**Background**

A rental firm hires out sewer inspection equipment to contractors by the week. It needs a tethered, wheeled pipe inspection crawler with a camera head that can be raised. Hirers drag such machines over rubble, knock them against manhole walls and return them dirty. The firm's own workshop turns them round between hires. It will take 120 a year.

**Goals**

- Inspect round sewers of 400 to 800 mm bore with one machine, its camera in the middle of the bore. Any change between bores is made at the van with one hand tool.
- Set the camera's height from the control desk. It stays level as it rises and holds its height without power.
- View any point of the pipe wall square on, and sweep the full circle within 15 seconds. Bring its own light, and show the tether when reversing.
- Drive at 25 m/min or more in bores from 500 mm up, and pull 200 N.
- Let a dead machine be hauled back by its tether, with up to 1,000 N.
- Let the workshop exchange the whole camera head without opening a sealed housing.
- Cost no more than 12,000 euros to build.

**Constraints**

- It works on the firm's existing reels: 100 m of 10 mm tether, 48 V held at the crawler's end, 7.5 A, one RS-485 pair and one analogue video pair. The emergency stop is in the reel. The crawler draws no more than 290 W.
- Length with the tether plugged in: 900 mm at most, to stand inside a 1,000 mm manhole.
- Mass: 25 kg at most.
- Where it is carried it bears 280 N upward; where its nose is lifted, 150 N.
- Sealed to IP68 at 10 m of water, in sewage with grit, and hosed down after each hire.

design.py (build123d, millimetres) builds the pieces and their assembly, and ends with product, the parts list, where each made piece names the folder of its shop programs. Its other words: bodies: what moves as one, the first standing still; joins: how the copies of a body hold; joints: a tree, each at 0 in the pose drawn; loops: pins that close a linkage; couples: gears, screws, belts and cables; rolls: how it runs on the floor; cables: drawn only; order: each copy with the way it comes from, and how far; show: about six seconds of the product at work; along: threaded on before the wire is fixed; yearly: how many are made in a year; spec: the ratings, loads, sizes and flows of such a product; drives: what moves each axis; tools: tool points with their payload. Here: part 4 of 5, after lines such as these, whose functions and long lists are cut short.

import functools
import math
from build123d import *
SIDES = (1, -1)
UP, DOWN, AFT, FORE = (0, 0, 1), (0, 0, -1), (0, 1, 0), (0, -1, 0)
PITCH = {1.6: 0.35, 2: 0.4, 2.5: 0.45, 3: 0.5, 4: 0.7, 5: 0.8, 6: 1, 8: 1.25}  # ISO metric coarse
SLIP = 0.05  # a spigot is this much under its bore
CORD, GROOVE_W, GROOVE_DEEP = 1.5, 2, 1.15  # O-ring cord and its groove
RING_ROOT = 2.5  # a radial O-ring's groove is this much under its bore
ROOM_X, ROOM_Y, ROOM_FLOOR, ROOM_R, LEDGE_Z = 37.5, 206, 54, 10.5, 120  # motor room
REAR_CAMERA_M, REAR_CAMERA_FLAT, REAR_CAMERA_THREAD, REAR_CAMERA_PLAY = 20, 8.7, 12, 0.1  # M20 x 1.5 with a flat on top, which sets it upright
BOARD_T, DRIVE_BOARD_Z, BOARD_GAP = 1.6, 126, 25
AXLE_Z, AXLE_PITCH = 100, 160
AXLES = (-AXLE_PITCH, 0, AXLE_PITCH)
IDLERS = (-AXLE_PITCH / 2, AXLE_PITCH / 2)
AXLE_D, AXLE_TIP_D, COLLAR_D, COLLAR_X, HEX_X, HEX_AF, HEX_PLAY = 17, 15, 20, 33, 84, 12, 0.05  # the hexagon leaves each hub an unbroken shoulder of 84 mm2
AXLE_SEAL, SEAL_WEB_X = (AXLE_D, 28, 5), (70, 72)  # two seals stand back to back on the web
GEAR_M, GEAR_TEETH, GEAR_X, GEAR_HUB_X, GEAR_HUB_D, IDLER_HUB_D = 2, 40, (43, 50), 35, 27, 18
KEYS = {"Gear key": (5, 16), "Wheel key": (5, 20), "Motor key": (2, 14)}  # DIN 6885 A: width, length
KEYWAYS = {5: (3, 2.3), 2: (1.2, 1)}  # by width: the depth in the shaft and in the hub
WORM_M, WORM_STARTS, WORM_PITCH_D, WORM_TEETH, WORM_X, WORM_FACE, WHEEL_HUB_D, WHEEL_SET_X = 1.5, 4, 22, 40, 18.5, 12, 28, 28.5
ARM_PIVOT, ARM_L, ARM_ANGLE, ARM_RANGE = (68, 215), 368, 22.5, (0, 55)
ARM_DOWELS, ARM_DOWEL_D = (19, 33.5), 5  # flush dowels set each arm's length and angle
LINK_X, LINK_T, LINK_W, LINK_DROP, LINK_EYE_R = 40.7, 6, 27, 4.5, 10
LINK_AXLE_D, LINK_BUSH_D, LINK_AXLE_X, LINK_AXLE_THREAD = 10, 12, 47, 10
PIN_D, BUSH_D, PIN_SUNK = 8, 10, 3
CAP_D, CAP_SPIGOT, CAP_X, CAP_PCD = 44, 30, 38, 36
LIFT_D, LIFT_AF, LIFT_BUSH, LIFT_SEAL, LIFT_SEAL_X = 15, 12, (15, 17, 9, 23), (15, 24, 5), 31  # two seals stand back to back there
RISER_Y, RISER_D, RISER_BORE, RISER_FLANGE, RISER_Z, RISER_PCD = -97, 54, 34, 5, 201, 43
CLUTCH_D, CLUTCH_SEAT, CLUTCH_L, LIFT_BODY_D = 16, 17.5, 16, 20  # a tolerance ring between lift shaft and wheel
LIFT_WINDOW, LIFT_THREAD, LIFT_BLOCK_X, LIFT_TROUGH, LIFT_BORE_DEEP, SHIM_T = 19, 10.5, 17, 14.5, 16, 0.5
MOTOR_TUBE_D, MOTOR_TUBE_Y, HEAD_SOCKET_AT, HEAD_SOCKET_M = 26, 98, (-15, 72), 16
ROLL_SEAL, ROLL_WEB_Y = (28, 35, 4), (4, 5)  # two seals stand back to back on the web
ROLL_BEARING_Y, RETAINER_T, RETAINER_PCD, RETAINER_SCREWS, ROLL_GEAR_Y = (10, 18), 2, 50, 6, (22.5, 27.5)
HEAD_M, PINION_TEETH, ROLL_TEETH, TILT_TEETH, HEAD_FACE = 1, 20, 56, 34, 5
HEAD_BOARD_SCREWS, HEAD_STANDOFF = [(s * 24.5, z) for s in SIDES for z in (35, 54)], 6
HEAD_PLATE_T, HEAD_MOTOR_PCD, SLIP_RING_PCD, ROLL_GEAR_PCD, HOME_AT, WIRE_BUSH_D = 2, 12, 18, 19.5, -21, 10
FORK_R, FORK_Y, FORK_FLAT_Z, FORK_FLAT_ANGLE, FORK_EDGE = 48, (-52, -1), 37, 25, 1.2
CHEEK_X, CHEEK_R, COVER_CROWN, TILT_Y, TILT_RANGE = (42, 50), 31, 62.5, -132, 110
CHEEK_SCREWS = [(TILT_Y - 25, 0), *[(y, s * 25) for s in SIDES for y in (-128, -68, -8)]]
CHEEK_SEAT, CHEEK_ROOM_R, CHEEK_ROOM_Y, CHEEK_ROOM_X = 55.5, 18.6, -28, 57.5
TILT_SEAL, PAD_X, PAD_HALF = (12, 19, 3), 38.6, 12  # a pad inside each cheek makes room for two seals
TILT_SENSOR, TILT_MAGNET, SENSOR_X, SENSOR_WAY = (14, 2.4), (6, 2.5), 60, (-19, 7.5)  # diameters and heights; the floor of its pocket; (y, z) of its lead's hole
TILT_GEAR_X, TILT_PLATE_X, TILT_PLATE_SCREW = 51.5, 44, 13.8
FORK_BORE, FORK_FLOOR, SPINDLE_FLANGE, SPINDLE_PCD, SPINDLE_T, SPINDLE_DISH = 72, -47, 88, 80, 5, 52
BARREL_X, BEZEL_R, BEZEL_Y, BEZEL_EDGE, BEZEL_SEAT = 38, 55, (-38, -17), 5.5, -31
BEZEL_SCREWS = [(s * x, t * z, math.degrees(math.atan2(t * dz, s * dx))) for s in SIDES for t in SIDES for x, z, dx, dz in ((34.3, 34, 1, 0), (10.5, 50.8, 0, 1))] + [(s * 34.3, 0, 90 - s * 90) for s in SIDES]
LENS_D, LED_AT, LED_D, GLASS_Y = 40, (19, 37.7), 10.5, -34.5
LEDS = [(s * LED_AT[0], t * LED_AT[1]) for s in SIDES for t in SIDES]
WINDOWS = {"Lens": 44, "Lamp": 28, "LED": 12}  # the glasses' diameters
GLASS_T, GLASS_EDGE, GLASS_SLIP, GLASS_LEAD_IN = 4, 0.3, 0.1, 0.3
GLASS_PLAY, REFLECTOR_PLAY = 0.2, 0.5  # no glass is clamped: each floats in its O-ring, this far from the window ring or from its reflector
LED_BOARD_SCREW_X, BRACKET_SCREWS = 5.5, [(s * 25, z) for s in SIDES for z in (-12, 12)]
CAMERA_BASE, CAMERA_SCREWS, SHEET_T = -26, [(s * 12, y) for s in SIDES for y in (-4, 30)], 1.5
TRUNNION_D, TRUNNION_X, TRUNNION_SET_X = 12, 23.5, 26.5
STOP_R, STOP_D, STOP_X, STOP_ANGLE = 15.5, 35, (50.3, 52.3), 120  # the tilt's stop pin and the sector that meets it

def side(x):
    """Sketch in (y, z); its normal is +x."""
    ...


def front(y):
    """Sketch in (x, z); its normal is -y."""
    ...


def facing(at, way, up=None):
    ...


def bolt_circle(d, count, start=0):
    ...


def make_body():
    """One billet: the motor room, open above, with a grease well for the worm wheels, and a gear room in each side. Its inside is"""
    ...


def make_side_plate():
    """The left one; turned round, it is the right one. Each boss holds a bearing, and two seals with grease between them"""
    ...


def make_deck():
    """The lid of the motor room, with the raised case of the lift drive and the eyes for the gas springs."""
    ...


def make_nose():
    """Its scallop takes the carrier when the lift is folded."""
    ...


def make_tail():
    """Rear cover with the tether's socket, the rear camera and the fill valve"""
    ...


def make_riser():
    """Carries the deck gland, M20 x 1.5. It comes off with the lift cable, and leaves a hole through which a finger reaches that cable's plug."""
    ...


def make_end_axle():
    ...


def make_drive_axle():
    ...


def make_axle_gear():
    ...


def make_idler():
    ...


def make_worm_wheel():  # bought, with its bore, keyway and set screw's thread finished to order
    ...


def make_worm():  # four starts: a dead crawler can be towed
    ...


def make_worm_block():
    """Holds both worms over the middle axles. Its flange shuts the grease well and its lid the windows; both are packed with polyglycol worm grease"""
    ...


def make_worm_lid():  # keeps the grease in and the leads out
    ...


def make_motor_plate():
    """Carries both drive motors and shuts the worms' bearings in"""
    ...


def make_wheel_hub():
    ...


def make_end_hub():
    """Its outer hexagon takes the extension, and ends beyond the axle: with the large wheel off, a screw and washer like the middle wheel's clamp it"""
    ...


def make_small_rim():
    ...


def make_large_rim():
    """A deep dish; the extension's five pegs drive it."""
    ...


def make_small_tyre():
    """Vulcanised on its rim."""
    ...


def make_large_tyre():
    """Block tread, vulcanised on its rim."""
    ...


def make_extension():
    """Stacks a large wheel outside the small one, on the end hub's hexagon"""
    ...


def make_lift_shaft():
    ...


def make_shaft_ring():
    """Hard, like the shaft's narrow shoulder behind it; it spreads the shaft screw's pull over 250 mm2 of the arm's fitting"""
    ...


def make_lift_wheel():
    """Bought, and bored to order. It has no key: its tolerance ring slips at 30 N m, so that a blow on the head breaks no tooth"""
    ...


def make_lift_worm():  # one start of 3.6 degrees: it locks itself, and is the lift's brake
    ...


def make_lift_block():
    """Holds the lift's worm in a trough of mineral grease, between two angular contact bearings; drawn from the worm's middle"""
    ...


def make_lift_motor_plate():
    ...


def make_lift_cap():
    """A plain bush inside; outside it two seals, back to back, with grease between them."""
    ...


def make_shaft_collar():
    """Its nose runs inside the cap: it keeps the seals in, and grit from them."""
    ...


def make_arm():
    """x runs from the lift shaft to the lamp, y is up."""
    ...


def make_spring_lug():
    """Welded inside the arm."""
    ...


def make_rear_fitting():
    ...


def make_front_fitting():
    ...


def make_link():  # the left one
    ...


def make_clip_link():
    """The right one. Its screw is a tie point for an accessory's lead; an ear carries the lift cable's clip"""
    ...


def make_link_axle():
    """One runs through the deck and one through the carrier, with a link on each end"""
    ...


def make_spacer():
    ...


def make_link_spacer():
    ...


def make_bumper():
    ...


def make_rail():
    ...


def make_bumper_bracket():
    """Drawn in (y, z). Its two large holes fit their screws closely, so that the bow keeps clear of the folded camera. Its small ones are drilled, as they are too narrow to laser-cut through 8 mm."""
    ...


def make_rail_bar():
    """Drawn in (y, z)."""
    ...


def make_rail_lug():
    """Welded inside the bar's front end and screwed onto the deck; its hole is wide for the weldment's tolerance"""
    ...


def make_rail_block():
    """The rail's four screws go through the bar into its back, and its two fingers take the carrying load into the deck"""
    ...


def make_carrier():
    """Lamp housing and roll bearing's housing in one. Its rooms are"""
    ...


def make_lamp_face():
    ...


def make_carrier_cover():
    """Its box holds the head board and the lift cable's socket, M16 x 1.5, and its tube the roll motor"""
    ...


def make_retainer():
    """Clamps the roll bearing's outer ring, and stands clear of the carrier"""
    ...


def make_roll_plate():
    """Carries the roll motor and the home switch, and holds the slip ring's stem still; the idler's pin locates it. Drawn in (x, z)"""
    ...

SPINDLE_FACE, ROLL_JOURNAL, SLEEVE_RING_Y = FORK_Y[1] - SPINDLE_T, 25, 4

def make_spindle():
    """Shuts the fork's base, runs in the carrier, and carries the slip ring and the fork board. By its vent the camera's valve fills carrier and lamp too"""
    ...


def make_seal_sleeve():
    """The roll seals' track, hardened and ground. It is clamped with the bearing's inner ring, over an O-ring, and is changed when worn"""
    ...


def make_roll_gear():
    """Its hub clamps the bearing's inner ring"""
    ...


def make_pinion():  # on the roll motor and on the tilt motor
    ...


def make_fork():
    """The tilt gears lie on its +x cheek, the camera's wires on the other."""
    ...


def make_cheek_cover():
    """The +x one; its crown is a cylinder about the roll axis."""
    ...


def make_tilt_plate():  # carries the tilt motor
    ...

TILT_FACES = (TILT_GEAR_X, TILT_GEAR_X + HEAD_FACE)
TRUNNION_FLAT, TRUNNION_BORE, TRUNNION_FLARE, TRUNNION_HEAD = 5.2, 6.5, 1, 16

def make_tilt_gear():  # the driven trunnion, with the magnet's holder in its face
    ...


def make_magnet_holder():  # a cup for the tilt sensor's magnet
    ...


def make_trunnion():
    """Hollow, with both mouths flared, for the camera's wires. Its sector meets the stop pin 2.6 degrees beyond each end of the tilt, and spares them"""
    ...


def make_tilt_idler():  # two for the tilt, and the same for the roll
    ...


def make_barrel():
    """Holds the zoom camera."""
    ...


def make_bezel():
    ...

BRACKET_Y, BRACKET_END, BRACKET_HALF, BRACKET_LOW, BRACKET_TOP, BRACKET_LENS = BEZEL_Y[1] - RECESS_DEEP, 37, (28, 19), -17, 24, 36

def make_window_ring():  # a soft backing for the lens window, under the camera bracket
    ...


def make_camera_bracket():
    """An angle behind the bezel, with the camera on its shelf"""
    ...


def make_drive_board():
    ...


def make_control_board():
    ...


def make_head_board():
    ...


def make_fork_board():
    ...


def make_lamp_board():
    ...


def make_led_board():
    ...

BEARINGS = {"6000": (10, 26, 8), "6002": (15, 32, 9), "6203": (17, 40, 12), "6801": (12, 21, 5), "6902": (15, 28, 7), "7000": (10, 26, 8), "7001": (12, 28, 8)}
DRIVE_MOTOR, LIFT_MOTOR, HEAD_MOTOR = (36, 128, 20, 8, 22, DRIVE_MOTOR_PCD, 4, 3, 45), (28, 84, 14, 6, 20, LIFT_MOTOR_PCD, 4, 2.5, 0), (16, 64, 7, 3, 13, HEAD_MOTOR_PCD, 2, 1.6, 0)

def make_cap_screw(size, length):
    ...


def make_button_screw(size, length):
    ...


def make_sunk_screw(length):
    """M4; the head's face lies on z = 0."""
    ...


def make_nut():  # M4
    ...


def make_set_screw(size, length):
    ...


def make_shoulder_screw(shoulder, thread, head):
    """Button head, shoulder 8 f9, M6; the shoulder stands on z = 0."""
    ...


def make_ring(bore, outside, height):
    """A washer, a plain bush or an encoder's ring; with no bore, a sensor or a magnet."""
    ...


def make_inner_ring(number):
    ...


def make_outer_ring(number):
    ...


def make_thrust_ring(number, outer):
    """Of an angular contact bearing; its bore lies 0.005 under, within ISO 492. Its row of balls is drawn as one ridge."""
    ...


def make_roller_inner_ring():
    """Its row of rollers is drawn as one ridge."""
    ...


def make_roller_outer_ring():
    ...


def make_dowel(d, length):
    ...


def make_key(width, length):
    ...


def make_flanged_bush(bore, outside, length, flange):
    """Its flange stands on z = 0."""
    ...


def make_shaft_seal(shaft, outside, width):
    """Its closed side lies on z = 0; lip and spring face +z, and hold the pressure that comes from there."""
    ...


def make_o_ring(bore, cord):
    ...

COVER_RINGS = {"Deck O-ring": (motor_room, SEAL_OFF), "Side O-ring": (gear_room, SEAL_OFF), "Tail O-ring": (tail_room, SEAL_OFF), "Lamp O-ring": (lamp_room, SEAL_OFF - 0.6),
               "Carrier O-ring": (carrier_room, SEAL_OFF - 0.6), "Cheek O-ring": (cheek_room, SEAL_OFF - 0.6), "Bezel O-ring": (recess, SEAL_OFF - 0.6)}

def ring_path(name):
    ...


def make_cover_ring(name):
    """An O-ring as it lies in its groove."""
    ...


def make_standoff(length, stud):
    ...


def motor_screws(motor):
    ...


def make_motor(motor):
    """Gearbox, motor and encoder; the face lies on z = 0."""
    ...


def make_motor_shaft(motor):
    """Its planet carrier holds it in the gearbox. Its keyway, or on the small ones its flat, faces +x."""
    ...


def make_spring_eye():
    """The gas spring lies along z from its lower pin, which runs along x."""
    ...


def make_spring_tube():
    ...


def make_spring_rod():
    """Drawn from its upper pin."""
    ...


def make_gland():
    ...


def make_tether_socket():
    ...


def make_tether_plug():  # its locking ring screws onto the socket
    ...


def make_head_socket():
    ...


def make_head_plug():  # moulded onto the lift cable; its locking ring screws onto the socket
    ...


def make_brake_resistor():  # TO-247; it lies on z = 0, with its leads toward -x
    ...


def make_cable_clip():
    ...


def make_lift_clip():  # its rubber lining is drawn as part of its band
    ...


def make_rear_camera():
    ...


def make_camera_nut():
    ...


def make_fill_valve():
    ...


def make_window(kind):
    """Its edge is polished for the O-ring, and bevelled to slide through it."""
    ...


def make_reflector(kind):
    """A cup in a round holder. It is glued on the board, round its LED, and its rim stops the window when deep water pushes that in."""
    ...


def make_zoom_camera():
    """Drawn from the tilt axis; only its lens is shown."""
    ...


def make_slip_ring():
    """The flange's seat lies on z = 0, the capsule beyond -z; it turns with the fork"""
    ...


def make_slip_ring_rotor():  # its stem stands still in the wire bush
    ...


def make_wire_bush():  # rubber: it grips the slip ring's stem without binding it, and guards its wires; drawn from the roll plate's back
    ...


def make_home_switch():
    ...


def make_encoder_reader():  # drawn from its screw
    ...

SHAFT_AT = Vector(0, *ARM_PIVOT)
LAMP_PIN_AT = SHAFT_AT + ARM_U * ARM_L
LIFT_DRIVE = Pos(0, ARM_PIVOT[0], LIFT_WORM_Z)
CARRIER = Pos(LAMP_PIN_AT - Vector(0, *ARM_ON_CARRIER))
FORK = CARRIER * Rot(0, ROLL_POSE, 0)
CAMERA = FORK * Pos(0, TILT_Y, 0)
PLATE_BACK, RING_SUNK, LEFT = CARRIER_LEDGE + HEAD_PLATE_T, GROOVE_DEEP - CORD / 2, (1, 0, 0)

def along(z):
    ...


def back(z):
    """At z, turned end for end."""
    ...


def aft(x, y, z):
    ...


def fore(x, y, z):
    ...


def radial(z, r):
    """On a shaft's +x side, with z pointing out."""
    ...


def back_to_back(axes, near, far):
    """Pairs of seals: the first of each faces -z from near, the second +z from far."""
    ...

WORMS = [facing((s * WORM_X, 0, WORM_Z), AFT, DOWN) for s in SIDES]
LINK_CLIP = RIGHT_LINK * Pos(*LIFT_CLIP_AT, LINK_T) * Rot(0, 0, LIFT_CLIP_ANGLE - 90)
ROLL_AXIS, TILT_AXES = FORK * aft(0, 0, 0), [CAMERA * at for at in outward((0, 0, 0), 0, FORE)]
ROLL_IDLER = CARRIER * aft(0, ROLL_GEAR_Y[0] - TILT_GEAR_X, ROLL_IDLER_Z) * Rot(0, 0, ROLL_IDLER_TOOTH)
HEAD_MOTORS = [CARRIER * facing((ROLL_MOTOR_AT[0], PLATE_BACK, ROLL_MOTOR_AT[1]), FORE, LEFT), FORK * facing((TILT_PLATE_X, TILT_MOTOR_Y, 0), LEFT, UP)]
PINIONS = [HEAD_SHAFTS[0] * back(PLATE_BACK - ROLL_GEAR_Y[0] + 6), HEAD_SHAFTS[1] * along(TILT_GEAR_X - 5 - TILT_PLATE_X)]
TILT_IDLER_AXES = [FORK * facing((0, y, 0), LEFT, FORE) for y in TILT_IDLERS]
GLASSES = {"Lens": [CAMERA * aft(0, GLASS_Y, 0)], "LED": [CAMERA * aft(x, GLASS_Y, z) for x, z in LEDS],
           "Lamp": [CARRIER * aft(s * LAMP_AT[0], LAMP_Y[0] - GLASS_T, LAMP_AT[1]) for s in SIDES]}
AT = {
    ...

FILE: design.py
    "Spindle screw": [ROLL_AXIS * Pos(x, y, FORK_Y[1] - 3.2) for x, y in bolt_circle(SPINDLE_PCD, 6, 30)],
    "Roll gear screw": [ROLL_AXIS * Pos(x, y, ROLL_GEAR_Y[1] - 2.6) for x, y in bolt_circle(ROLL_GEAR_PCD, 4, 45)],
    "Cheek screw": [FORK * facing((s * CHEEK_SEAT, y, z), (s, 0, 0)) for s in SIDES for y, z in CHEEK_SCREWS],
    "Cheek O-ring": [FORK * turn * side(CHEEK_X[1] - RING_SUNK).location for turn in (Pos(), Rot(0, 180, 0))],
    "Tilt plate": [HEAD_MOTORS[1]], "Tilt plate screw": [HEAD_MOTORS[1] * Pos(s * TILT_PLATE_SCREW, 0, HEAD_PLATE_T) for s in SIDES],
    "Tilt idler": [TILT_IDLER_AXES[0] * Rot(0, 0, 180 / TILT_TEETH), TILT_IDLER_AXES[1]], "Tilt idler pin": [at * along(CHEEK_X[1] - 5.5) for at in TILT_IDLER_AXES],
    "Tilt stop pin": [FORK * facing((5.5 - CHEEK_X[1], TILT_Y - STOP_R, 0), (-1, 0, 0), FORE)],
    "Tilt bearing": [at * along(CHEEK_X[1] - 5) for at in TILT_AXES], "Tilt seal": back_to_back(TILT_AXES, CHEEK_X[0], CHEEK_X[0]),
    "Tilt sensor": [TILT_AXES[0] * back(SENSOR_X)], "Magnet holder": TILT_AXES[:1], "Tilt magnet": [TILT_AXES[0] * along(TILT_FACES[1] - TILT_MAGNET[1])],
    # camera
    "Barrel": [CAMERA], "Bezel": [CAMERA], "Camera bracket": [CAMERA], "Zoom camera": [CAMERA], "Tilt gear": TILT_AXES[:1], "Trunnion": TILT_AXES[1:],
    "Trunnion O-ring": [at * along(BARREL_X - 5 + GROOVE_W / 2) for at in TILT_AXES], "Trunnion set screw": [at * radial(TRUNNION_SET_X, TRUNNION_FLAT + 10) for at in TILT_AXES],
    "Bezel O-ring": [CAMERA * front(BEZEL_Y[1] + RING_SUNK).location], "Bezel screw": [CAMERA * fore(x, BEZEL_SEAT, z) for x, z, _ in BEZEL_SCREWS],
    **{f"{kind} window": places for kind, places in GLASSES.items()},
    **{f"{kind} window O-ring": [at * along(GLASS_T / 2) for at in places] for kind, places in GLASSES.items()},
    "Window ring": [GLASSES["Lens"][0] * along(GLASS_T + GLASS_PLAY)], "LED reflector": [CAMERA * fore(x, BRACKET_Y, z) for x, z in LEDS],
    "LED board": [CAMERA * front(BRACKET_Y + BOARD_T).location * Pos(0, t * LED_AT[1]) for t in SIDES],
    "LED board screw": [CAMERA * aft(s * LED_BOARD_SCREW_X, BRACKET_Y + BOARD_T, t * LED_AT[1]) for s in SIDES for t in SIDES],
    "Bracket screw": [CAMERA * aft(x, BRACKET_Y + SHEET_T, z) for x, z in BRACKET_SCREWS],
    "Camera screw": [CAMERA * facing((x, y, CAMERA_BASE - SHEET_T), DOWN) for x, y in CAMERA_SCREWS],
}
# The parts of one unit stand at one place
AT |= {f"{name} {ring} ring": AT[name] for name in AT if name.endswith("bearing") for ring in ("inner", "outer")}
AT |= {"Gas spring eye": AT["Gas spring"], "Gas spring tube": AT["Gas spring"], "Slip ring rotor": AT["Slip ring"]}

CAP_SCREWS = {"Side screw": (4, 12), "Deck screw": (4, 16), "Nose screw": (4, 30), "Nose stay screw": (3, 10), "Tail screw": (4, 20), "Riser screw": (3, 10), "Board screw": (3, 6),
              "Drive motor screw": (3, 8), "Motor plate screw": (4, 12), "Worm block screw": (5, 25), "Rim screw": (5, 10), "Cap screw": (3, 12), "Lift motor screw": (2.5, 6),
              "Lift plate screw": (3, 10), "Lift block screw": (4, 20), "Reader screw": (3, 8), "Arm screw": (4, 12), "Lamp screw": (3, 10), "Cover screw": (3, 10), "Lamp board screw": (3, 6),
              "Lid screw": (3, 8), "Resistor screw": (3, 10), "Head board screw": (3, 5), "Fork board screw": (2.5, 6), "Slip ring screw": (2, 5), "Head motor screw": (1.6, 5), "Spindle screw": (3, 8), "Roll gear screw": (2.5, 10),
              "Cheek screw": (3, 10), "Tilt plate screw": (2.5, 6), "Bezel screw": (3, 20), "LED board screw": (2.5, 6), "Bracket screw": (2.5, 6), "Camera screw": (2, 5)}
BUTTON_SCREWS = {"Small wheel screw": (8, 16), "Large wheel screw": (8, 50), "Shaft screw": (8, 12), "Link screw": (6, 10), "Bumper screw": (8, 30), "Rail screw": (5, 12), "Rail block screw": (5, 16),
                 "Lift clip screw": (5, 8), "Tie screw": (5, 6), "Retainer screw": (3, 8)}
SUNK_SCREWS = {"Bumper rod screw": (4, 25), "Rail rod screw": (4, 25)}
SET_SCREWS = {"Wheel set screw": (5, 5), "Pinion set screw": (2.5, 3), "Trunnion set screw": (3, 10)}
SHOULDER_SCREWS = {"Arm pin": (18, 8, 3.5), "Spring foot pin": (20, 10, 3.5), "Spring top pin": (10, 6, 2.5)}  # shoulder, thread, head; the link slips off past the low one
BALL_BEARINGS = {"Axle bearing": "6203", "Inner axle bearing": "6002", "Worm bearing": "6902", "Worm end bearing": "6000", "Tilt bearing": "6801"}
THRUST_BEARINGS = {"Lift worm bearing": "7001", "Lift end bearing": "7000"}  # angular contact, face to face; the shim is picked to leave them no end play
BUSHES = {"Arm bush": (PIN_D, BUSH_D, 10, 15), "Link bush": (LINK_AXLE_D, LINK_BUSH_D, LINK_T + 1, 18), "Lift bush": LIFT_BUSH}  # bore, outside, length, flange
SEALS = {"Axle seal": AXLE_SEAL, "Lift seal": LIFT_SEAL, "Roll seal": ROLL_SEAL, "Tilt seal": TILT_SEAL}
O_RINGS = {**{f"{name} O-ring": (bore - RING_ROOT, CORD) for name, bore in (("Riser", RISER_BORE), ("Cap", CAP_SPIGOT), ("Spindle", FORK_BORE), ("Trunnion", TRUNNION_D), ("Sleeve", ROLL_JOURNAL))},
           **{f"{kind} window O-ring": (d - 0.5, CORD) for kind, d in WINDOWS.items()}}
DOWELS = {"Idler pin": (PIN_D, 24), "Worm block dowel": (4, 12), "Arm dowel": (ARM_DOWEL_D, 12), "Roll idler pin": (4, 16), "Tilt idler pin": (4, 12), "Tilt stop pin": (4, 12)}
WET_DOWELS = ("Arm dowel",)  # they stand in the sewage, and are stainless
STANDOFFS = {"Short standoff": (DRIVE_BOARD_Z - LEDGE_Z, 6), "Long standoff": (BOARD_GAP, 5), "Head standoff": (HEAD_STANDOFF, 6)}  # body, stud

if __name__ == "__main__":
    assembly = Compound(children=[
        *[at * make_body() for at in AT["Body"]],  # Body
        *[at * make_side_plate() for at in AT["Side plate"]],  # Side plate
        *[at * make_deck() for at in AT["Deck"]],  # Deck
        *[at * make_nose() for at in AT["Nose"]],  # Nose
        *[at * make_tail() for at in AT["Tail"]],  # Tail
        *[at * make_riser() for at in AT["Riser"]],  # Riser
        *[at * make_cap_screw(*CAP_SCREWS["Side screw"]) for at in AT["Side screw"]],  # Side screw
        *[at * make_cap_screw(*CAP_SCREWS["Deck screw"]) for at in AT["Deck screw"]],  # Deck screw
        *[at * make_cap_screw(*CAP_SCREWS["Nose screw"]) for at in AT["Nose screw"]],  # Nose screw
        *[at * make_cap_screw(*CAP_SCREWS["Nose stay screw"]) for at in AT["Nose stay screw"]],  # Nose stay screw
        *[at * make_cap_screw(*CAP_SCREWS["Tail screw"]) for at in AT["Tail screw"]],  # Tail screw
        *[at * make_cap_screw(*CAP_SCREWS["Riser screw"]) for at in AT["Riser screw"]],  # Riser screw
        *[at * make_cover_ring("Deck O-ring") for at in AT["Deck O-ring"]],  # Deck O-ring
        *[at * make_cover_ring("Side O-ring") for at in AT["Side O-ring"]],  # Side O-ring
        *[at * make_cover_ring("Tail O-ring") for at in AT["Tail O-ring"]],  # Tail O-ring
        *[at * make_o_ring(*O_RINGS["Riser O-ring"]) for at in AT["Riser O-ring"]],  # Riser O-ring
        *[at * make_gland() for at in AT["Gland"]],  # Gland
        *[at * make_tether_socket() for at in AT["Tether socket"]],  # Tether socket
        *[at * make_tether_plug() for at in AT["Tether plug"]],  # Tether plug
        *[at * make_rear_camera() for at in AT["Rear camera"]],  # Rear camera
        *[at * make_camera_nut() for at in AT["Rear camera nut"]],  # Rear camera nut
        *[at * make_fill_valve() for at in AT["Fill valve"]],  # Fill valve
        *[at * make_drive_board() for at in AT["Drive board"]],  # Drive board
        *[at * make_control_board() for at in AT["Control board"]],  # Control board
        *[at * make_standoff(*STANDOFFS["Short standoff"]) for at in AT["Short standoff"]],  # Short standoff
        *[at * make_standoff(*STANDOFFS["Long standoff"]) for at in AT["Long standoff"]],  # Long standoff
        *[at * make_cap_screw(*CAP_SCREWS["Board screw"]) for at in AT["Board screw"]],  # Board screw
        *[at * make_end_axle() for at in AT["End axle"]],  # End axle
        *[at * make_drive_axle() for at in AT["Drive axle"]],  # Drive axle
        *[at * make_axle_gear() for at in AT["Axle gear"]],  # Axle gear
        *[at * make_worm_wheel() for at in AT["Worm wheel"]],  # Worm wheel
        *[at * make_worm() for at in AT["Worm"]],  # Worm
        *[at * make_worm_block() for at in AT["Worm block"]],  # Worm block
        *[at * make_motor_plate() for at in AT["Motor plate"]],  # Motor plate
        *[at * make_idler() for at in AT["Idler"]],  # Idler
        *[at * make_dowel(*DOWELS["Idler pin"]) for at in AT["Idler pin"]],  # Idler pin
        *[at * make_ring(PIN_D + SLIP, BUSH_D, 10) for at in AT["Idler bush"]],  # Idler bush
        *[at * make_shaft_seal(*SEALS["Axle seal"]) for at in AT["Axle seal"]],  # Axle seal
        *[at * make_key(*KEYS["Gear key"]) for at in AT["Gear key"]],  # Gear key
        *[at * make_key(*KEYS["Wheel key"]) for at in AT["Wheel key"]],  # Wheel key
        *[at * make_set_screw(*SET_SCREWS["Wheel set screw"]) for at in AT["Wheel set screw"]],  # Wheel set screw
        *[at * make_key(*KEYS["Motor key"]) for at in AT["Motor key"]],  # Motor key
        *[at * make_motor(DRIVE_MOTOR) for at in AT["Drive motor"]],  # Drive motor
        *[at * make_motor_shaft(DRIVE_MOTOR) for at in AT["Drive motor shaft"]],  # Drive motor shaft
        *[at * make_cap_screw(*CAP_SCREWS["Drive motor screw"]) for at in AT["Drive motor screw"]],  # Drive motor screw
        *[at * make_cap_screw(*CAP_SCREWS["Motor plate screw"]) for at in AT["Motor plate screw"]],  # Motor plate screw
        *[at * make_cap_screw(*CAP_SCREWS["Worm block screw"]) for at in AT["Worm block screw"]],  # Worm block screw
        *[at * make_dowel(*DOWELS["Worm block dowel"]) for at in AT["Worm block dowel"]],  # Worm block dowel
        *[at * make_worm_lid() for at in AT["Worm lid"]],  # Worm lid
        *[at * make_cable_clip() for at in AT["Cable clip"]],  # Cable clip
        *[at * make_cap_screw(*CAP_SCREWS["Lid screw"]) for at in AT["Lid screw"]],  # Lid screw
        *[at * make_brake_resistor() for at in AT["Brake resistor"]],  # Brake resistor
        *[at * make_cap_screw(*CAP_SCREWS["Resistor screw"]) for at in AT["Resistor screw"]],  # Resistor screw
        *[at * make_wheel_hub() for at in AT["Wheel hub"]],  # Wheel hub
        *[at * make_end_hub() for at in AT["End hub"]],  # End hub
        *[at * make_small_rim() for at in AT["Small rim"]],  # Small rim
        *[at * make_small_tyre() for at in AT["Small tyre"]],  # Small tyre
        *[at * make_extension() for at in AT["Extension"]],  # Extension
        *[at * make_large_rim() for at in AT["Large rim"]],  # Large rim
        *[at * make_large_tyre() for at in AT["Large tyre"]],  # Large tyre
        *[at * make_cap_screw(*CAP_SCREWS["Rim screw"]) for at in AT["Rim screw"]],  # Rim screw
        *[at * make_ring(8.4, 24, 2) for at in AT["Small wheel washer"]],  # Small wheel washer
        *[at * make_button_screw(*BUTTON_SCREWS["Small wheel screw"]) for at in AT["Small wheel screw"]],  # Small wheel screw
        *[at * make_ring(8.4, 23, 4) for at in AT["Large wheel washer"]],  # Large wheel washer
        *[at * make_button_screw(*BUTTON_SCREWS["Large wheel screw"]) for at in AT["Large wheel screw"]],  # Large wheel screw
        *[at * make_lift_shaft() for at in AT["Lift shaft"]],  # Lift shaft
        *[at * make_lift_wheel() for at in AT["Lift wheel"]],  # Lift wheel
        *[at * make_ring(CLUTCH_D - 0.06, CLUTCH_SEAT + 0.04, CLUTCH_L) for at in AT["Clutch ring"]],  # Clutch ring
        *[at * make_lift_worm() for at in AT["Lift worm"]],  # Lift worm
        *[at * make_lift_block() for at in AT["Lift block"]],  # Lift block
        *[at * make_lift_motor_plate() for at in AT["Lift motor plate"]],  # Lift motor plate
        *[at * make_lift_cap() for at in AT["Lift cap"]],  # Lift cap
        *[at * make_shaft_collar() for at in AT["Shaft collar"]],  # Shaft collar
        *[at * make_flanged_bush(*BUSHES["Lift bush"]) for at in AT["Lift bush"]],  # Lift bush
        *[at * make_ring(20, 26 - 0.1, SHIM_T) for at in AT["Lift shim"]],  # Lift shim
        *[at * make_shaft_seal(*SEALS["Lift seal"]) for at in AT["Lift seal"]],  # Lift seal
        *[at * make_o_ring(*O_RINGS["Cap O-ring"]) for at in AT["Cap O-ring"]],  # Cap O-ring
        *[at * make_cap_screw(*CAP_SCREWS["Cap screw"]) for at in AT["Cap screw"]],  # Cap screw
        *[at * make_motor(LIFT_MOTOR) for at in AT["Lift motor"]],  # Lift motor
        *[at * make_motor_shaft(LIFT_MOTOR) for at in AT["Lift motor shaft"]],  # Lift motor shaft
        *[at * make_cap_screw(*CAP_SCREWS["Lift motor screw"]) for at in AT["Lift motor screw"]],  # Lift motor screw
        *[at * make_cap_screw(*CAP_SCREWS["Lift plate screw"]) for at in AT["Lift plate screw"]],  # Lift plate screw
        *[at * make_cap_screw(*CAP_SCREWS["Lift block screw"]) for at in AT["Lift block screw"]],  # Lift block screw
        *[at * make_ring(LIFT_BODY_D + 0.04, 28, 4) for at in AT["Encoder ring"]],  # Encoder ring
        *[at * make_encoder_reader() for at in AT["Encoder reader"]],  # Encoder reader
        *[at * make_cap_screw(*CAP_SCREWS["Reader screw"]) for at in AT["Reader screw"]],  # Reader screw
        *[at * make_arm() for at in AT["Arm"]],  # Arm
        *[at * make_spring_lug() for at in AT["Spring lug"]],  # Spring lug
        *[at * make_link() for at in AT["Link"]],  # Link
        *[at * make_button_screw(*BUTTON_SCREWS["Tie screw"]) for at in AT["Tie screw"]],  # Tie screw
        *[at * make_clip_link() for at in AT["Clip link"]],  # Clip link
        *[at * make_lift_clip() for at in AT["Lift clip"]],  # Lift clip
        *[at * make_button_screw(*BUTTON_SCREWS["Lift clip screw"]) for at in AT["Lift clip screw"]],  # Lift clip screw
        *[at * make_shaft_ring() for at in AT["Shaft ring"]],  # Shaft ring
        *[at * make_rear_fitting() for at in AT["Rear fitting"]],  # Rear fitting
        *[at * make_front_fitting() for at in AT["Front fitting"]],  # Front fitting
        *[at * make_cap_screw(*CAP_SCREWS["Arm screw"]) for at in AT["Arm screw"]],  # Arm screw
        *[at * make_dowel(*DOWELS["Arm dowel"]) for at in AT["Arm dowel"]],  # Arm dowel
        *[at * make_ring(8.4, 16, 1.6) for at in AT["Shaft washer"]],  # Shaft washer
        *[at * make_button_screw(*BUTTON_SCREWS["Shaft screw"]) for at in AT["Shaft screw"]],  # Shaft screw
        *[at * make_flanged_bush(*BUSHES["Arm bush"]) for at in AT["Arm bush"]],  # Arm bush
        *[at * make_shoulder_screw(*SHOULDER_SCREWS["Arm pin"]) for at in AT["Arm pin"]],  # Arm pin
        *[at * make_flanged_bush(*BUSHES["Link bush"]) for at in AT["Link bush"]],  # Link bush
        *[at * make_link_axle() for at in AT["Link axle"]],  # Link axle
        *[at * make_ring(6.4, 18, 1.6) for at in AT["Link washer"]],  # Link washer
        *[at * make_button_screw(*BUTTON_SCREWS["Link screw"]) for at in AT["Link screw"]],  # Link screw
        *[at * make_link_spacer() for at in AT["Link spacer"]],  # Link spacer
        *[at * make_spacer() for at in AT["Spacer"]],  # Spacer
        *[at * make_spring_rod() for at in AT["Gas spring rod"]],  # Gas spring rod
        *[at * make_shoulder_screw(*SHOULDER_SCREWS["Spring foot pin"]) for at in AT["Spring foot pin"]],  # Spring foot pin
        *[at * make_shoulder_screw(*SHOULDER_SCREWS["Spring top pin"]) for at in AT["Spring top pin"]],  # Spring top pin
        *[at * make_bumper() for at in AT["Bumper"]],  # Bumper
        *[at * make_bumper_bracket() for at in AT["Bumper bracket"]],  # Bumper bracket
        *[at * make_ring(8.4, 16, 1.6) for at in AT["Bumper washer"]],  # Bumper washer
        *[at * make_button_screw(*BUTTON_SCREWS["Bumper screw"]) for at in AT["Bumper screw"]],  # Bumper screw
        *[at * make_sunk_screw(SUNK_SCREWS["Bumper rod screw"][1]) for at in AT["Bumper rod screw"]],  # Bumper rod screw
        *[at * make_nut() for at in AT["Bumper nut"]],  # Bumper nut
        *[at * make_rail() for at in AT["Rail"]],  # Rail
        *[at * make_rail_bar() for at in AT["Rail bar"]],  # Rail bar
        *[at * make_rail_lug() for at in AT["Rail lug"]],  # Rail lug
        *[at * make_button_screw(*BUTTON_SCREWS["Rail screw"]) for at in AT["Rail screw"]],  # Rail screw
        *[at * make_rail_block() for at in AT["Rail block"]],  # Rail block
        *[at * make_button_screw(*BUTTON_SCREWS["Rail block screw"]) for at in AT["Rail block screw"]],  # Rail block screw
        *[at * make_sunk_screw(SUNK_SCREWS["Rail rod screw"][1]) for at in AT["Rail rod screw"]],  # Rail rod screw
        *[at * make_carrier() for at in AT["Carrier"]],  # Carrier
        *[at * make_lamp_face() for at in AT["Lamp face"]],  # Lamp face
        *[at * make_carrier_cover() for at in AT["Carrier cover"]],  # Carrier cover
        *[at * make_cap_screw(*CAP_SCREWS["Lamp screw"]) for at in AT["Lamp screw"]],  # Lamp screw
        *[at * make_cap_screw(*CAP_SCREWS["Cover screw"]) for at in AT["Cover screw"]],  # Cover screw
        *[at * make_cover_ring("Lamp O-ring") for at in AT["Lamp O-ring"]],  # Lamp O-ring
        *[at * make_cover_ring("Carrier O-ring") for at in AT["Carrier O-ring"]],  # Carrier O-ring
        *[at * make_lamp_board() for at in AT["Lamp board"]],  # Lamp board
        *[at * make_cap_screw(*CAP_SCREWS["Lamp board screw"]) for at in AT["Lamp board screw"]],  # Lamp board screw
        *[at * make_reflector("Lamp") for at in AT["Lamp reflector"]],  # Lamp reflector
        *[at * make_window("Lamp") for at in AT["Lamp window"]],  # Lamp window
        *[at * make_o_ring(*O_RINGS["Lamp window O-ring"]) for at in AT["Lamp window O-ring"]],  # Lamp window O-ring
        *[at * make_shaft_seal(*SEALS["Roll seal"]) for at in AT["Roll seal"]],  # Roll seal
        *[at * make_retainer() for at in AT["Retainer"]],  # Retainer
        *[at * make_button_screw(*BUTTON_SCREWS["Retainer screw"]) for at in AT["Retainer screw"]],  # Retainer screw
        *[at * make_roll_plate() for at in AT["Roll plate"]],  # Roll plate
        *[at * make_tilt_idler() for at in AT["Roll idler"]],  # Roll idler
        *[at * make_dowel(*DOWELS["Roll idler pin"]) for at in AT["Roll idler pin"]],  # Roll idler pin
        *[at * make_standoff(*STANDOFFS["Head standoff"]) for at in AT["Head standoff"]],  # Head standoff
        *[at * make_head_board() for at in AT["Head board"]],  # Head board
        *[at * make_cap_screw(*CAP_SCREWS["Head board screw"]) for at in AT["Head board screw"]],  # Head board screw
        *[at * make_head_socket() for at in AT["Head socket"]],  # Head socket
        *[at * make_head_plug() for at in AT["Head plug"]],  # Head plug
        *[at * make_slip_ring() for at in AT["Slip ring"]],  # Slip ring
        *[at * make_cap_screw(*CAP_SCREWS["Slip ring screw"]) for at in AT["Slip ring screw"]],  # Slip ring screw
        *[at * make_home_switch() for at in AT["Home switch"]],  # Home switch
        *[at * make_ring(0, 3, 2) for at in AT["Home magnet"]],  # Home magnet
        *[at * make_motor(HEAD_MOTOR) for at in AT["Head motor"]],  # Head motor
        *[at * make_motor_shaft(HEAD_MOTOR) for at in AT["Head motor shaft"]],  # Head motor shaft
        *[at * make_pinion() for at in AT["Pinion"]],  # Pinion
        *[at * make_cap_screw(*CAP_SCREWS["Head motor screw"]) for at in AT["Head motor screw"]],  # Head motor screw
        *[at * make_set_screw(*SET_SCREWS["Pinion set screw"]) for at in AT["Pinion set screw"]],  # Pinion set screw
        *[at * make_fork() for at in AT["Fork"]],  # Fork
        *[at * make_spindle() for at in AT["Spindle"]],  # Spindle
        *[at * make_roll_gear() for at in AT["Roll gear"]],  # Roll gear
        *[at * make_cheek_cover() for at in AT["Cheek cover"]],  # Cheek cover
        *[at * make_o_ring(*O_RINGS["Spindle O-ring"]) for at in AT["Spindle O-ring"]],  # Spindle O-ring
        *[at * make_seal_sleeve() for at in AT["Seal sleeve"]],  # Seal sleeve
        *[at * make_o_ring(*O_RINGS["Sleeve O-ring"]) for at in AT["Sleeve O-ring"]],  # Sleeve O-ring
        *[at * make_wire_bush() for at in AT["Wire bush"]],  # Wire bush
        *[at * make_cap_screw(*CAP_SCREWS["Spindle screw"]) for at in AT["Spindle screw"]],  # Spindle screw
        *[at * make_fork_board() for at in AT["Fork board"]],  # Fork board
        *[at * make_cap_screw(*CAP_SCREWS["Fork board screw"]) for at in AT["Fork board screw"]],  # Fork board screw
        *[at * make_cap_screw(*CAP_SCREWS["Roll gear screw"]) for at in AT["Roll gear screw"]],  # Roll gear screw
        *[at * make_cap_screw(*CAP_SCREWS["Cheek screw"]) for at in AT["Cheek screw"]],  # Cheek screw
        *[at * make_cover_ring("Cheek O-ring") for at in AT["Cheek O-ring"]],  # Cheek O-ring
        *[at * make_tilt_plate() for at in AT["Tilt plate"]],  # Tilt plate
        *[at * make_cap_screw(*CAP_SCREWS["Tilt plate screw"]) for at in AT["Tilt plate screw"]],  # Tilt plate screw
        *[at * make_tilt_idler() for at in AT["Tilt idler"]],  # Tilt idler
        *[at * make_dowel(*DOWELS["Tilt idler pin"]) for at in AT["Tilt idler pin"]],  # Tilt idler pin
        *[at * make_dowel(*DOWELS["Tilt stop pin"]) for at in AT["Tilt stop pin"]],  # Tilt stop pin
        *[at * make_shaft_seal(*SEALS["Tilt seal"]) for at in AT["Tilt seal"]],  # Tilt seal
        *[at * make_ring(0, *TILT_SENSOR) for at in AT["Tilt sensor"]],  # Tilt sensor
        *[at * make_ring(0, *TILT_MAGNET) for at in AT["Tilt magnet"]],  # Tilt magnet
        *[at * make_magnet_holder() for at in AT["Magnet holder"]],  # Magnet holder
        *[at * make_barrel() for at in AT["Barrel"]],  # Barrel
        *[at * make_bezel() for at in AT["Bezel"]],  # Bezel
        *[at * make_camera_bracket() for at in AT["Camera bracket"]],  # Camera bracket
        *[at * make_zoom_camera() for at in AT["Zoom camera"]],  # Zoom camera
        *[at * make_tilt_gear() for at in AT["Tilt gear"]],  # Tilt gear
        *[at * make_trunnion() for at in AT["Trunnion"]],  # Trunnion
        *[at * make_o_ring(*O_RINGS["Trunnion O-ring"]) for at in AT["Trunnion O-ring"]],  # Trunnion O-ring
        *[at * make_set_screw(*SET_SCREWS["Trunnion set screw"]) for at in AT["Trunnion set screw"]],  # Trunnion set screw
        *[at * make_cover_ring("Bezel O-ring") for at in AT["Bezel O-ring"]],  # Bezel O-ring
        *[at * make_cap_screw(*CAP_SCREWS["Bezel screw"]) for at in AT["Bezel screw"]],  # Bezel screw
        *[at * make_window("Lens") for at in AT["Lens window"]],  # Lens window
        *[at * make_o_ring(*O_RINGS["Lens window O-ring"]) for at in AT["Lens window O-ring"]],  # Lens window O-ring
        *[at * make_window_ring() for at in AT["Window ring"]],  # Window ring
        *[at * make_window("LED") for at in AT["LED window"]],  # LED window
        *[at * make_o_ring(*O_RINGS["LED window O-ring"]) for at in AT["LED window O-ring"]],  # LED window O-ring
        *[at * make_reflector("LED") for at in AT["LED reflector"]],  # LED reflector
        *[at * make_led_board() for at in AT["LED board"]],  # LED board
        *[at * make_cap_screw(*CAP_SCREWS["LED board screw"]) for at in AT["LED board screw"]],  # LED board screw
        *[at * make_cap_screw(*CAP_SCREWS["Bracket screw"]) for at in AT["Bracket screw"]],  # Bracket screw
        *[at * make_cap_screw(*CAP_SCREWS["Camera screw"]) for at in AT["Camera screw"]],  # Camera screw
        *[at * make_inner_ring(BALL_BEARINGS["Axle bearing"]) for at in AT["Axle bearing inner ring"]],  # Axle bearing inner ring
        *[at * make_outer_ring(BALL_BEARINGS["Axle bearing"]) for at in AT["Axle bearing outer ring"]],  # Axle bearing outer ring
        *[at * make_inner_ring(BALL_BEARINGS["Inner axle bearing"]) for at in AT["Inner axle bearing inner ring"]],  # Inner axle bearing inner ring
        *[at * make_outer_ring(BALL_BEARINGS["Inner axle bearing"]) for at in AT["Inner axle bearing outer ring"]],  # Inner axle bearing outer ring
        *[at * make_inner_ring(BALL_BEARINGS["Worm bearing"]) for at in AT["Worm bearing inner ring"]],  # Worm bearing inner ring
        *[at * make_outer_ring(BALL_BEARINGS["Worm bearing"]) for at in AT["Worm bearing outer ring"]],  # Worm bearing outer ring
        *[at * make_inner_ring(BALL_BEARINGS["Worm end bearing"]) for at in AT["Worm end bearing inner ring"]],  # Worm end bearing inner ring
        *[at * make_outer_ring(BALL_BEARINGS["Worm end bearing"]) for at in AT["Worm end bearing outer ring"]],  # Worm end bearing outer ring
        *[at * make_thrust_ring(THRUST_BEARINGS["Lift worm bearing"], outer=False) for at in AT["Lift worm bearing inner ring"]],  # Lift worm bearing inner ring
        *[at * make_thrust_ring(THRUST_BEARINGS["Lift worm bearing"], outer=True) for at in AT["Lift worm bearing outer ring"]],  # Lift worm bearing outer ring
        *[at * make_thrust_ring(THRUST_BEARINGS["Lift end bearing"], outer=False) for at in AT["Lift end bearing inner ring"]],  # Lift end bearing inner ring
        *[at * make_thrust_ring(THRUST_BEARINGS["Lift end bearing"], outer=True) for at in AT["Lift end bearing outer ring"]],  # Lift end bearing outer ring
        *[at * make_roller_inner_ring() for at in AT["Roll bearing inner ring"]],  # Roll bearing inner ring
        *[at * make_roller_outer_ring() for at in AT["Roll bearing outer ring"]],  # Roll bearing outer ring
        *[at * make_inner_ring(BALL_BEARINGS["Tilt bearing"]) for at in AT["Tilt bearing inner ring"]],  # Tilt bearing inner ring
        *[at * make_outer_ring(BALL_BEARINGS["Tilt bearing"]) for at in AT["Tilt bearing outer ring"]],  # Tilt bearing outer ring
        *[at * make_spring_eye() for at in AT["Gas spring eye"]],  # Gas spring eye
        *[at * make_spring_tube() for at in AT["Gas spring tube"]],  # Gas spring tube
        *[at * make_slip_ring_rotor() for at in AT["Slip ring rotor"]],  # Slip ring rotor
    ])


# ---------------------------------------------------------------- product
def every(*names):
    return [f"{name}-{k + 1}" for name in names for k in range(len(AT[name]))]


def share(k, count, *names):
    """The k-th of count equal shares of these pieces' copies."""
    return [copy for name in names for copy in every(name)[k * len(AT[name]) // count:(k + 1) * len(AT[name]) // count]]


def rings(name, *numbers):
    """Both rings of these bearings."""
    return [f"{name} {ring} ring-{k}" for k in numbers or range(1, len(AT[name]) + 1) for ring in ("inner", "outer")]


def xyz(vector):
    return [round(v, 4) + 0 for v in vector]


def point(frame, *at):
    return xyz((frame * Pos(*at)).position)


def way(frame, *direction):
    return xyz((frame * Pos(*direction)).position - frame.position)


def z_of(copy, sign=1):
    name, k = copy.rsplit("-", 1)
    return way(AT[name][int(k) - 1], 0, 0, sign)


def put(copies, travel=40, sign=1):
    """Steps that bring copies in from their own +z (or -z); those that come the same way share a step."""
    ways = {}
    for copy in copies:
        ways.setdefault(tuple(z_of(copy, sign)), []).append(copy)
    return [{"put": together, "from": list(z), "travel": travel} for z, together in ways.items()]


def bring(copies, origin, travel=60):
    return [{"put": copies, "from": xyz(origin), "travel": travel}]


def group(name, first, *steps):
    return [{"group": name, "steps": [{"put": first}, *[step for some in steps for step in some]]}]


def fit(name, first, steps, origin, travel):
    """Built aside, and then brought in."""
    return group(name, first, *steps) + bring([f"@{name}"], origin, travel)

def thread(size, start, end, male=True, pitch=None, at=(0, 0)):
    return {"male": male, "d": size, "pitch": pitch or PITCH[size], "from": [*xyz(at), start], "to": [*xyz(at), end]}


def made(material, finish, *names):
    return {name: {"folder": name.lower().replace(" ", "_"), "material": material, "finish": finish} for name in names}


def bought(what, material, finish, grams, *threads):
    return {"bought": what, "material": material, "finish": finish, "grams": grams, **({"threads": list(threads)} if threads else {})}


def gearmotor(name, what, motor, grams, shaft_grams):
    size = motor[7]
    return {name: bought(what, "steel", "zinc steel", grams, *[thread(size, 0, -2.4 * size, False, at=at) for at in motor_screws(motor)]),
            f"{name} shaft": bought(what, "steel", "ground steel", shaft_grams)}


def hinge(name, on, at, axis, **more):
    return {"name": name, "type": "hinge", "on": on, "moves": name, "at": xyz(at), "axis": xyz(axis), **more}


def mesh(follows, drive, ratio, *between):
    return {"follows": follows, "drive": drive, "ratio": ratio, "between": list(between)}


def cable(d, finish, *through):
    """Through (body, point) or (body, point, direction); the head's points are in its own frames, and the link's in its clip's."""
    frames = {"frame": Pos(), "right link": LINK_CLIP, "carrier": CARRIER, "rotation": FORK, "tilt": CAMERA}
    return {"d": d, "finish": finish, "through": [[body, point(frames[body], *at), *[way(frames[body], *to) for to in heading]] for body, at, *heading in through]}


ALUMINIUM, GOLD, STAINLESS, BRIGHT = "aluminium 6061-T6", "#d9a514 anodised aluminium", "stainless steel 304", "stainless steel"
GAS_SPRING = "gas spring with eyes 8/20, stroke 90, length 273, 100 N"
CROSSED_ROLLER = "crossed roller bearing 25 x 41 x 8, split inner ring, 3.83 kN"
SLIP_RING_UNIT = "capsule slip ring 12 mm, 12 ways, 2 A, with two plugs at each end"
ENCODER = "magnetic encoder ring and reader 28, bore 20, absolute"
PIECES = {
    **made(ALUMINIUM, GOLD, "Body", "Side plate", "Deck", "Nose", "Tail", "Riser", "Lift cap", "Shaft collar", "Rear fitting", "Front fitting", "Link", "Clip link", "Carrier", "Lamp face", "Carrier cover",
           "Fork", "Cheek cover", "Barrel", "Bezel"),
    **made(ALUMINIUM, "aluminium", "Worm block", "Motor plate", "Wheel hub", "End hub", "Small rim", "Large rim", "Extension", "Lift block", "Lift motor plate", "Spacer", "Link spacer",
           "Rail block"),
    **made("acetal (POM)", "black plastic", "Window ring"),
    **made(ALUMINIUM, "polished aluminium", "Bumper", "Rail"),
    **made("aluminium 7075-T6", "grey anodised aluminium", "Spindle"),
    **made("aluminium 5052-H32", "aluminium", "Camera bracket", "Worm lid"),
    **made(STAINLESS, BRIGHT, "Arm", "Spring lug", "Bumper bracket", "Rail bar", "Rail lug", "Retainer", "Roll plate", "Tilt plate"),
    **made("stainless steel 420", BRIGHT, "End axle", "Drive axle", "Lift shaft", "Link axle", "Tilt gear", "Trunnion", "Seal sleeve"),
    **made("stainless spring steel 301", BRIGHT, "Shaft ring"),
    **made("steel C45", "steel", "Axle gear", "Idler", "Worm", "Lift worm"),
    **made("brass C360", "brass", "Roll gear", "Pinion", "Tilt idler", "Magnet holder"), "Roll idler": made("brass C360", "brass", "Tilt idler")["Tilt idler"],
    **made("rubber NBR", "black rubber", "Small tyre", "Large tyre"),
    **made("FR4", "green plastic", "Drive board", "Control board", "Head board", "Fork board"),
    **made("FR4", "white plastic", "Lamp board", "LED board"),
    **{name: {"bought": f"{standard} M{size}x{length}", "material": "stainless steel A2", "finish": BRIGHT}
       for standard, screws in (("ISO4762", CAP_SCREWS), ("ISO7380", BUTTON_SCREWS), ("ISO10642", SUNK_SCREWS), ("ISO4026", SET_SCREWS)) for name, (size, length) in screws.items()},
    **{name: bought(f"button head shoulder screw 8 x {shoulder}, M6 x {length}, head {head}, A2", STAINLESS, BRIGHT, round(4 + 0.4 * shoulder, 1), thread(6, 0, -length)) for name, (shoulder, length, head) in SHOULDER_SCREWS.items()},
    **{f"{name} {ring} ring": {"bought": f"BEARING {number}"} for name, number in BALL_BEARINGS.items() for ring in ("inner", "outer")},
    **{f"{name} {ring} ring": bought(f"angular contact ball bearing {number} B, {' x '.join(map(str, BEARINGS[number]))}, 40 degrees", "bearing steel", "ground steel", grams)
       for name, number in THRUST_BEARINGS.items() for ring, grams in (("inner", 7), ("outer", 14))},
    "Roll bearing outer ring": bought(CROSSED_ROLLER, "bearing steel", "ground steel", 29), "Roll bearing inner ring": bought(CROSSED_ROLLER, "bearing steel", "ground steel", 21),
    **{name: bought(f"rotary shaft seal {d} x {outside} x {width}, short lip for 3 bar, nbr", "rubber NBR", "black rubber", round((outside ** 2 - d ** 2) * width / 575, 1)) for name, (d, outside, width) in SEALS.items()},
    **{name: {"bought": f"ORING {bore}x{cord}", "material": "rubber NBR"} for name, (bore, cord) in O_RINGS.items()},
    **{name: bought(f"O-ring {round(ring_path(name).length / math.pi - CORD)} x {CORD}, NBR 70", "rubber NBR", "black rubber", round(ring_path(name).length / 450, 1)) for name in COVER_RINGS},
    **{name: {"bought": f"ISO2338 {d}x{length}", **({"material": "stainless steel A2", "finish": BRIGHT} if name in WET_DOWELS else {})} for name, (d, length) in DOWELS.items()},
    **{f"{kind} window": bought(f"toughened glass window {d} x {GLASS_T}, edge polished and bevelled", "glass", "clear", round(d * d * GLASS_T / 510, 1)) for kind, d in WINDOWS.items()},
    "Bumper nut": {"bought": "ISO4032 M4", "material": "stainless steel A2", "finish": BRIGHT},
    **{name: {"bought": "ISO7089 M8", "material": "stainless steel A2", "finish": BRIGHT} for name in ("Shaft washer", "Bumper washer")},
    "Small wheel washer": bought("large washer ISO7093 M8, 24 x 2, A2", STAINLESS, BRIGHT, 6.2), "Large wheel washer": bought("heavy washer DIN6340 M8, 23 x 4, A2", STAINLESS, BRIGHT, 11.3),
    "Link washer": bought("large washer ISO7093 M6, 18 x 1.6, A2", STAINLESS, BRIGHT, 2.8), "Lift shim": bought("shim ring DIN988 20 x 26 x 0.5", "steel", "bright steel", 0.8),
    **{name: bought(f"parallel key DIN6885 A {w} x {w} x {length}, steel C45", "steel C45", "bright steel", round(w * w * length / 135, 1)) for name, (w, length) in KEYS.items()},
    # Flank pressure on the throated wheels: 160 MPa at the wheel drive's 12 N m, and 320 MPa where the lift's ring slips; their bronze bears 425
    "Worm wheel": bought("throated worm wheel, module 1.5, 40 teeth, for four starts on 22, CuSn12 rim on a steel hub, bore 17 with keyway", "phosphor bronze", "bronze", 305,
                         {"male": False, "d": 5, "pitch": PITCH[5], "from": [WHEEL_HUB_D / 2, 0, WHEEL_SET_X], "to": [AXLE_D / 2 + KEYWAYS[5][1], 0, WHEEL_SET_X]}),
    "Lift wheel": bought("throated worm wheel, module 1.5, 30 teeth, for one start on 24, CuSn12, bore 16", "phosphor bronze", "bronze", 180),
    "Arm bush": bought("flanged plain bush 8 x 10 x 10, flange 15, plastic", "filled pa6 with solid lubricant", "dark grey plastic", 0.6),
    **{name: bought("flanged composite bush {} x {} x {}, flange {}, PTFE on bronze".format(*BUSHES[name]), "phosphor bronze", "bronze", grams) for name, grams in (("Link bush", 3), ("Lift bush", 5))},
    "Idler bush": bought("plain bush 8 E10 x 10 x 10, plastic", "filled pa6 with solid lubricant", "dark grey plastic", 0.4),
    "Clutch ring": bought("tolerance ring 16 x 17.5 x 16, slips at 30 N m", "stainless steel 301", BRIGHT, 1.7),  # its waves are drawn as a plain sleeve
    **{name: bought(f"male-female hexagon standoff M3 x {length} + {stud}, 5.5 across flats, brass", "brass", "brass", round(0.22 * length, 1), thread(3, -0.75, -stud), thread(3, length, max(length - 6, 1.5), False))
       for name, (length, stud) in STANDOFFS.items()},
    **gearmotor("Drive motor", "planetary gear motor 36 mm, 48 V, 90 W, 480 rpm, 1.6 N m, encoder", DRIVE_MOTOR, 545, 15),
    **gearmotor("Lift motor", "planetary gear motor 28 mm, 48 V, 15 W, 25 rpm, 2.5 N m", LIFT_MOTOR, 225, 7),
    **gearmotor("Head motor", "planetary gear motor 16 mm, 12 V, 2 W, 16 rpm, 0.35 N m, slip clutch, encoder", HEAD_MOTOR, 57, 1),
    # The gas springs bear 14 to 20 N m of the lift's load and end its travel; the drive's rating does not count on them
    "Gas spring eye": bought(GAS_SPRING, "steel", "zinc steel", 30), "Gas spring tube": bought(GAS_SPRING, "mild steel S235", "black paint", 95), "Gas spring rod": bought(GAS_SPRING, "steel C35", "chrome", 65),
    # Glands, socket, rear camera and valves are sold with a sealing ring under the shoulder, which is drawn as part of them
    "Gland": bought("nickel-plated gland M20 x 1.5 with a tall cap nut, cable 8 to 12 mm, IP68", "brass", "nickel-plated", 47, thread(20, 0, -7, pitch=1.5)),
    "Tether socket": bought("keyed bulkhead socket M20, 10 pins, 100 V, 5 A a pin, IP68", STAINLESS, BRIGHT, 45, thread(20, 0, -9, pitch=1.5), thread(22, 6, 18, pitch=1)),
    "Tether plug": bought("keyed cable plug with locking ring and strain relief, 10 pins, 100 V, 5 A a pin, IP68", STAINLESS, BRIGHT, 120, thread(22, 6, 18, False, 1)),
    "Head socket": bought("keyed bulkhead socket M16, 8 pins, 60 V, 3 A, IP68", STAINLESS, BRIGHT, 22, thread(HEAD_SOCKET_M, 0, -8, pitch=1.5), thread(16, 4, 13, pitch=0.75)),
    "Head plug": bought("keyed moulded cable plug with locking ring, 8 pins, 60 V, 3 A, IP68", "TPU", "black plastic", 30, thread(16, 4, 13, False, 0.75)),
    "Brake resistor": bought("thick film power resistor TO-247, 47 ohm, 100 W", "PC", "black plastic", 5),
    "Cable clip": bought("nylon P-clip for a bundle of 9, 8 wide, hole for M3", "PA6", "black plastic", 0.6),
    "Lift clip": bought("P-clip 10 mm, band 12 wide, rubber-lined stainless steel, M5", STAINLESS, "black rubber", 6),
    "Rear camera": bought("sealed panel camera M20 with a flat and LED ring, 12 V, 2 W, IP68", STAINLESS, "black plastic", 35, thread(REAR_CAMERA_M, 0, -REAR_CAMERA_THREAD, pitch=1.5)),
    "Rear camera nut": bought("hex lock nut M20x1.5, 24 across flats, 3 high", "brass", "nickel-plated", 5, thread(REAR_CAMERA_M, 0, 3, False, 1.5)),
    "Fill valve": bought("gas fill valve M5 with a long stem and cap", "brass", "brass", 14, thread(5, 0, -6)),
    "Lamp reflector": bought("LED reflector in a round holder 27.5 mm, 25 degrees", "PC", "chrome", 4), "LED reflector": bought("LED reflector in a round holder 11.5 mm, 60 degrees", "PC", "chrome", 0.5),
    "Zoom camera": bought("zoom camera block, 10 x, 2 megapixels, serial control, 12 V, 3.5 W", "PC", "black plastic", 140,
                          *[{"male": False, "d": 2, "pitch": PITCH[2], "from": [x, y, CAMERA_BASE], "to": [x, y, CAMERA_BASE + 4.5]} for x, y in CAMERA_SCREWS]),
    "Wire bush": bought("slit rubber sleeve grommet for a hole of 10, bore 7", "rubber NBR", "black rubber", 0.4),
    "Tilt sensor": bought("potted magnetic angle sensor 14 x 2.4, absolute, 12 bit, 5 V", "PC", "black plastic", 0.8), "Tilt magnet": {"bought": "MAGNET 6x2.5"},  # magnetised across
    "Slip ring": bought(SLIP_RING_UNIT, "PC", "black plastic", 6), "Slip ring rotor": bought(SLIP_RING_UNIT, "PC", "black plastic", 2),
    "Home switch": bought("Hall proximity switch M4, 5 V", STAINLESS, BRIGHT, 2, thread(4, 0, -2.4)), "Home magnet": {"bought": "MAGNET 3x2"},
    "Encoder ring": bought(ENCODER, "steel", "blackened steel", 11), "Encoder reader": bought(ENCODER, "PC", "black plastic", 2),
}

# What moves as one, and the joints; HANDS and OUT go by side
HANDS, OUT, PLACES = ("left", "right"), (LEFT, (-1, 0, 0)), ("front", "middle", "rear")
BODIES, JOINTS, COUPLES, LOOPS, JOINS = {"frame": ["Body-1"]}, [], [], [], []


def join(kind, copies, others):
    JOINS.extend([a, b, kind] for a, b in zip(copies, others * len(copies) if len(others) == 1 else others))


for h, hand in enumerate(HANDS):
    n = h + 1
    for k, (place, y) in enumerate(zip(PLACES, AXLES)):
        number = 3 * h + k
        if y:
            own = share(2 * h + k // 2, 4, "End axle", "End hub", "Extension", "Large rim", "Large tyre", "Large wheel washer", "Large wheel screw")
        else:
            own = share(h, 2, "Drive axle", "Worm wheel", "Wheel key", "Wheel set screw", "Wheel hub", "Small wheel washer", "Small wheel screw")
        BODIES[f"{hand} {place} axle"] = own + share(number, 6, "Axle gear", "Gear key", "Axle bearing inner ring", "Inner axle bearing inner ring", "Small rim", "Small tyre", "Rim screw")
        JOINTS.append(hinge(f"{hand} {place} axle", "frame", (SIDES[h] * GEAR_X[0], y, AXLE_Z), LEFT))
        join("press", share(number, 6, "Axle bearing outer ring", "Axle seal"), [f"Side plate-{n}"])
    for k, (place, y) in enumerate(zip(PLACES[::2], IDLERS)):
        idler, gear = f"{hand} {place} idler", f"Idler-{2 * h + k + 1}"
        BODIES[idler] = share(2 * h + k, 4, "Idler", "Idler bush")
        JOINTS.append(hinge(idler, "frame", (SIDES[h] * GEAR_X[0], y, AXLE_Z), LEFT))
        COUPLES += [mesh(idler, f"{hand} middle axle", -1, gear, f"Axle gear-{3 * h + 2}"), mesh(f"{hand} {place} axle", idler, -1, f"Axle gear-{3 * h + 2 * k + 1}", gear)]
    BODIES[f"{hand} worm"] = share(h, 2, "Worm", "Drive motor shaft", "Worm bearing inner ring", "Worm end bearing inner ring") + [f"Motor key-{n}"]
    JOINTS.append(hinge(f"{hand} worm", "frame", WORMS[h].position, AFT))
    COUPLES.append(mesh(f"{hand} worm", f"{hand} middle axle", WORM_TEETH / WORM_STARTS, f"Worm-{n}", f"Worm wheel-{n}"))

BODIES |= {
    "lift": every("Lift shaft", "Lift wheel", "Encoder ring", "Shaft collar", "Rear fitting", "Front fitting", "Arm", "Spring lug", "Arm screw", "Arm dowel", "Shaft ring", "Shaft washer", "Shaft screw",
                  "Arm bush", "Spring top pin", "Clutch ring"),
    "lift worm": every("Lift worm", "Lift motor shaft", "Lift worm bearing inner ring", "Lift end bearing inner ring") + ["Motor key-3"],
    "carrier": every("Carrier", "Lamp face", "Carrier cover", "Lamp screw", "Cover screw", "Lamp O-ring", "Carrier O-ring", "Lamp board", "Lamp board screw", "Lamp reflector", "Lamp window",
                     "Lamp window O-ring", "Roll bearing outer ring", "Roll seal", "Retainer", "Retainer screw", "Roll plate", "Roll idler pin", "Head standoff", "Head board", "Head board screw",
                     "Slip ring rotor", "Wire bush", "Home switch", "Head socket", "Head plug", "Arm pin") + share(0, 2, "Head motor", "Head motor screw")
               + ["Link axle-2", *every("Link washer", "Link screw")[1::2]],
    "rotation": every("Fork", "Spindle", "Roll gear", "Cheek cover", "Spindle O-ring", "Spindle screw", "Roll gear screw", "Cheek screw", "Cheek O-ring", "Tilt plate", "Tilt plate screw", "Tilt idler pin", "Tilt stop pin",
                      "Tilt bearing outer ring", "Tilt seal", "Tilt sensor", "Roll bearing inner ring", "Slip ring", "Slip ring screw", "Fork board", "Fork board screw", "Home magnet",
                      "Seal sleeve", "Sleeve O-ring")
                + share(1, 2, "Head motor", "Head motor screw"),
    "tilt": every("Barrel", "Bezel", "Camera bracket", "Zoom camera", "Tilt gear", "Magnet holder", "Tilt magnet", "Trunnion", "Trunnion O-ring", "Trunnion set screw", "Bezel O-ring", "Bezel screw", "Lens window",
                  "Lens window O-ring", "Window ring", "LED window", "LED window O-ring", "LED reflector", "LED board", "LED board screw", "Bracket screw", "Camera screw", "Tilt bearing inner ring")
            + ["Fill valve-2"],
    "rotation pinion": share(0, 2, "Pinion", "Pinion set screw", "Head motor shaft"), "tilt pinion": share(1, 2, "Pinion", "Pinion set screw", "Head motor shaft"),
    "rotation idler": ["Roll idler-1"], "front tilt idler": ["Tilt idler-1"], "rear tilt idler": ["Tilt idler-2"],
}
RAISE, TILT_WAY = (-1, 0, 0), way(FORK, *LEFT)
LIFT_RANGE = [angle - ARM_ANGLE for angle in ARM_RANGE]
JOINTS += [
    hinge("lift", "frame", SHAFT_AT, RAISE, range=LIFT_RANGE), hinge("lift worm", "frame", LIFT_DRIVE.position, AFT), hinge("carrier", "lift", LAMP_PIN_AT, LEFT, range=LIFT_RANGE),
    hinge("rotation", "carrier", CARRIER.position, AFT), hinge("rotation pinion", "carrier", PINIONS[0].position, AFT),
    hinge("rotation idler", "carrier", point(ROLL_IDLER, 0, 0, TILT_GEAR_X), AFT),
    hinge("tilt", "rotation", CAMERA.position, TILT_WAY, range=[-TILT_RANGE, TILT_RANGE]), hinge("tilt pinion", "rotation", PINIONS[1].position, TILT_WAY),
    *[hinge(f"{place} tilt idler", "rotation", point(at, 0, 0, TILT_GEAR_X), TILT_WAY) for place, at in zip(PLACES[::2], TILT_IDLER_AXES)],
]
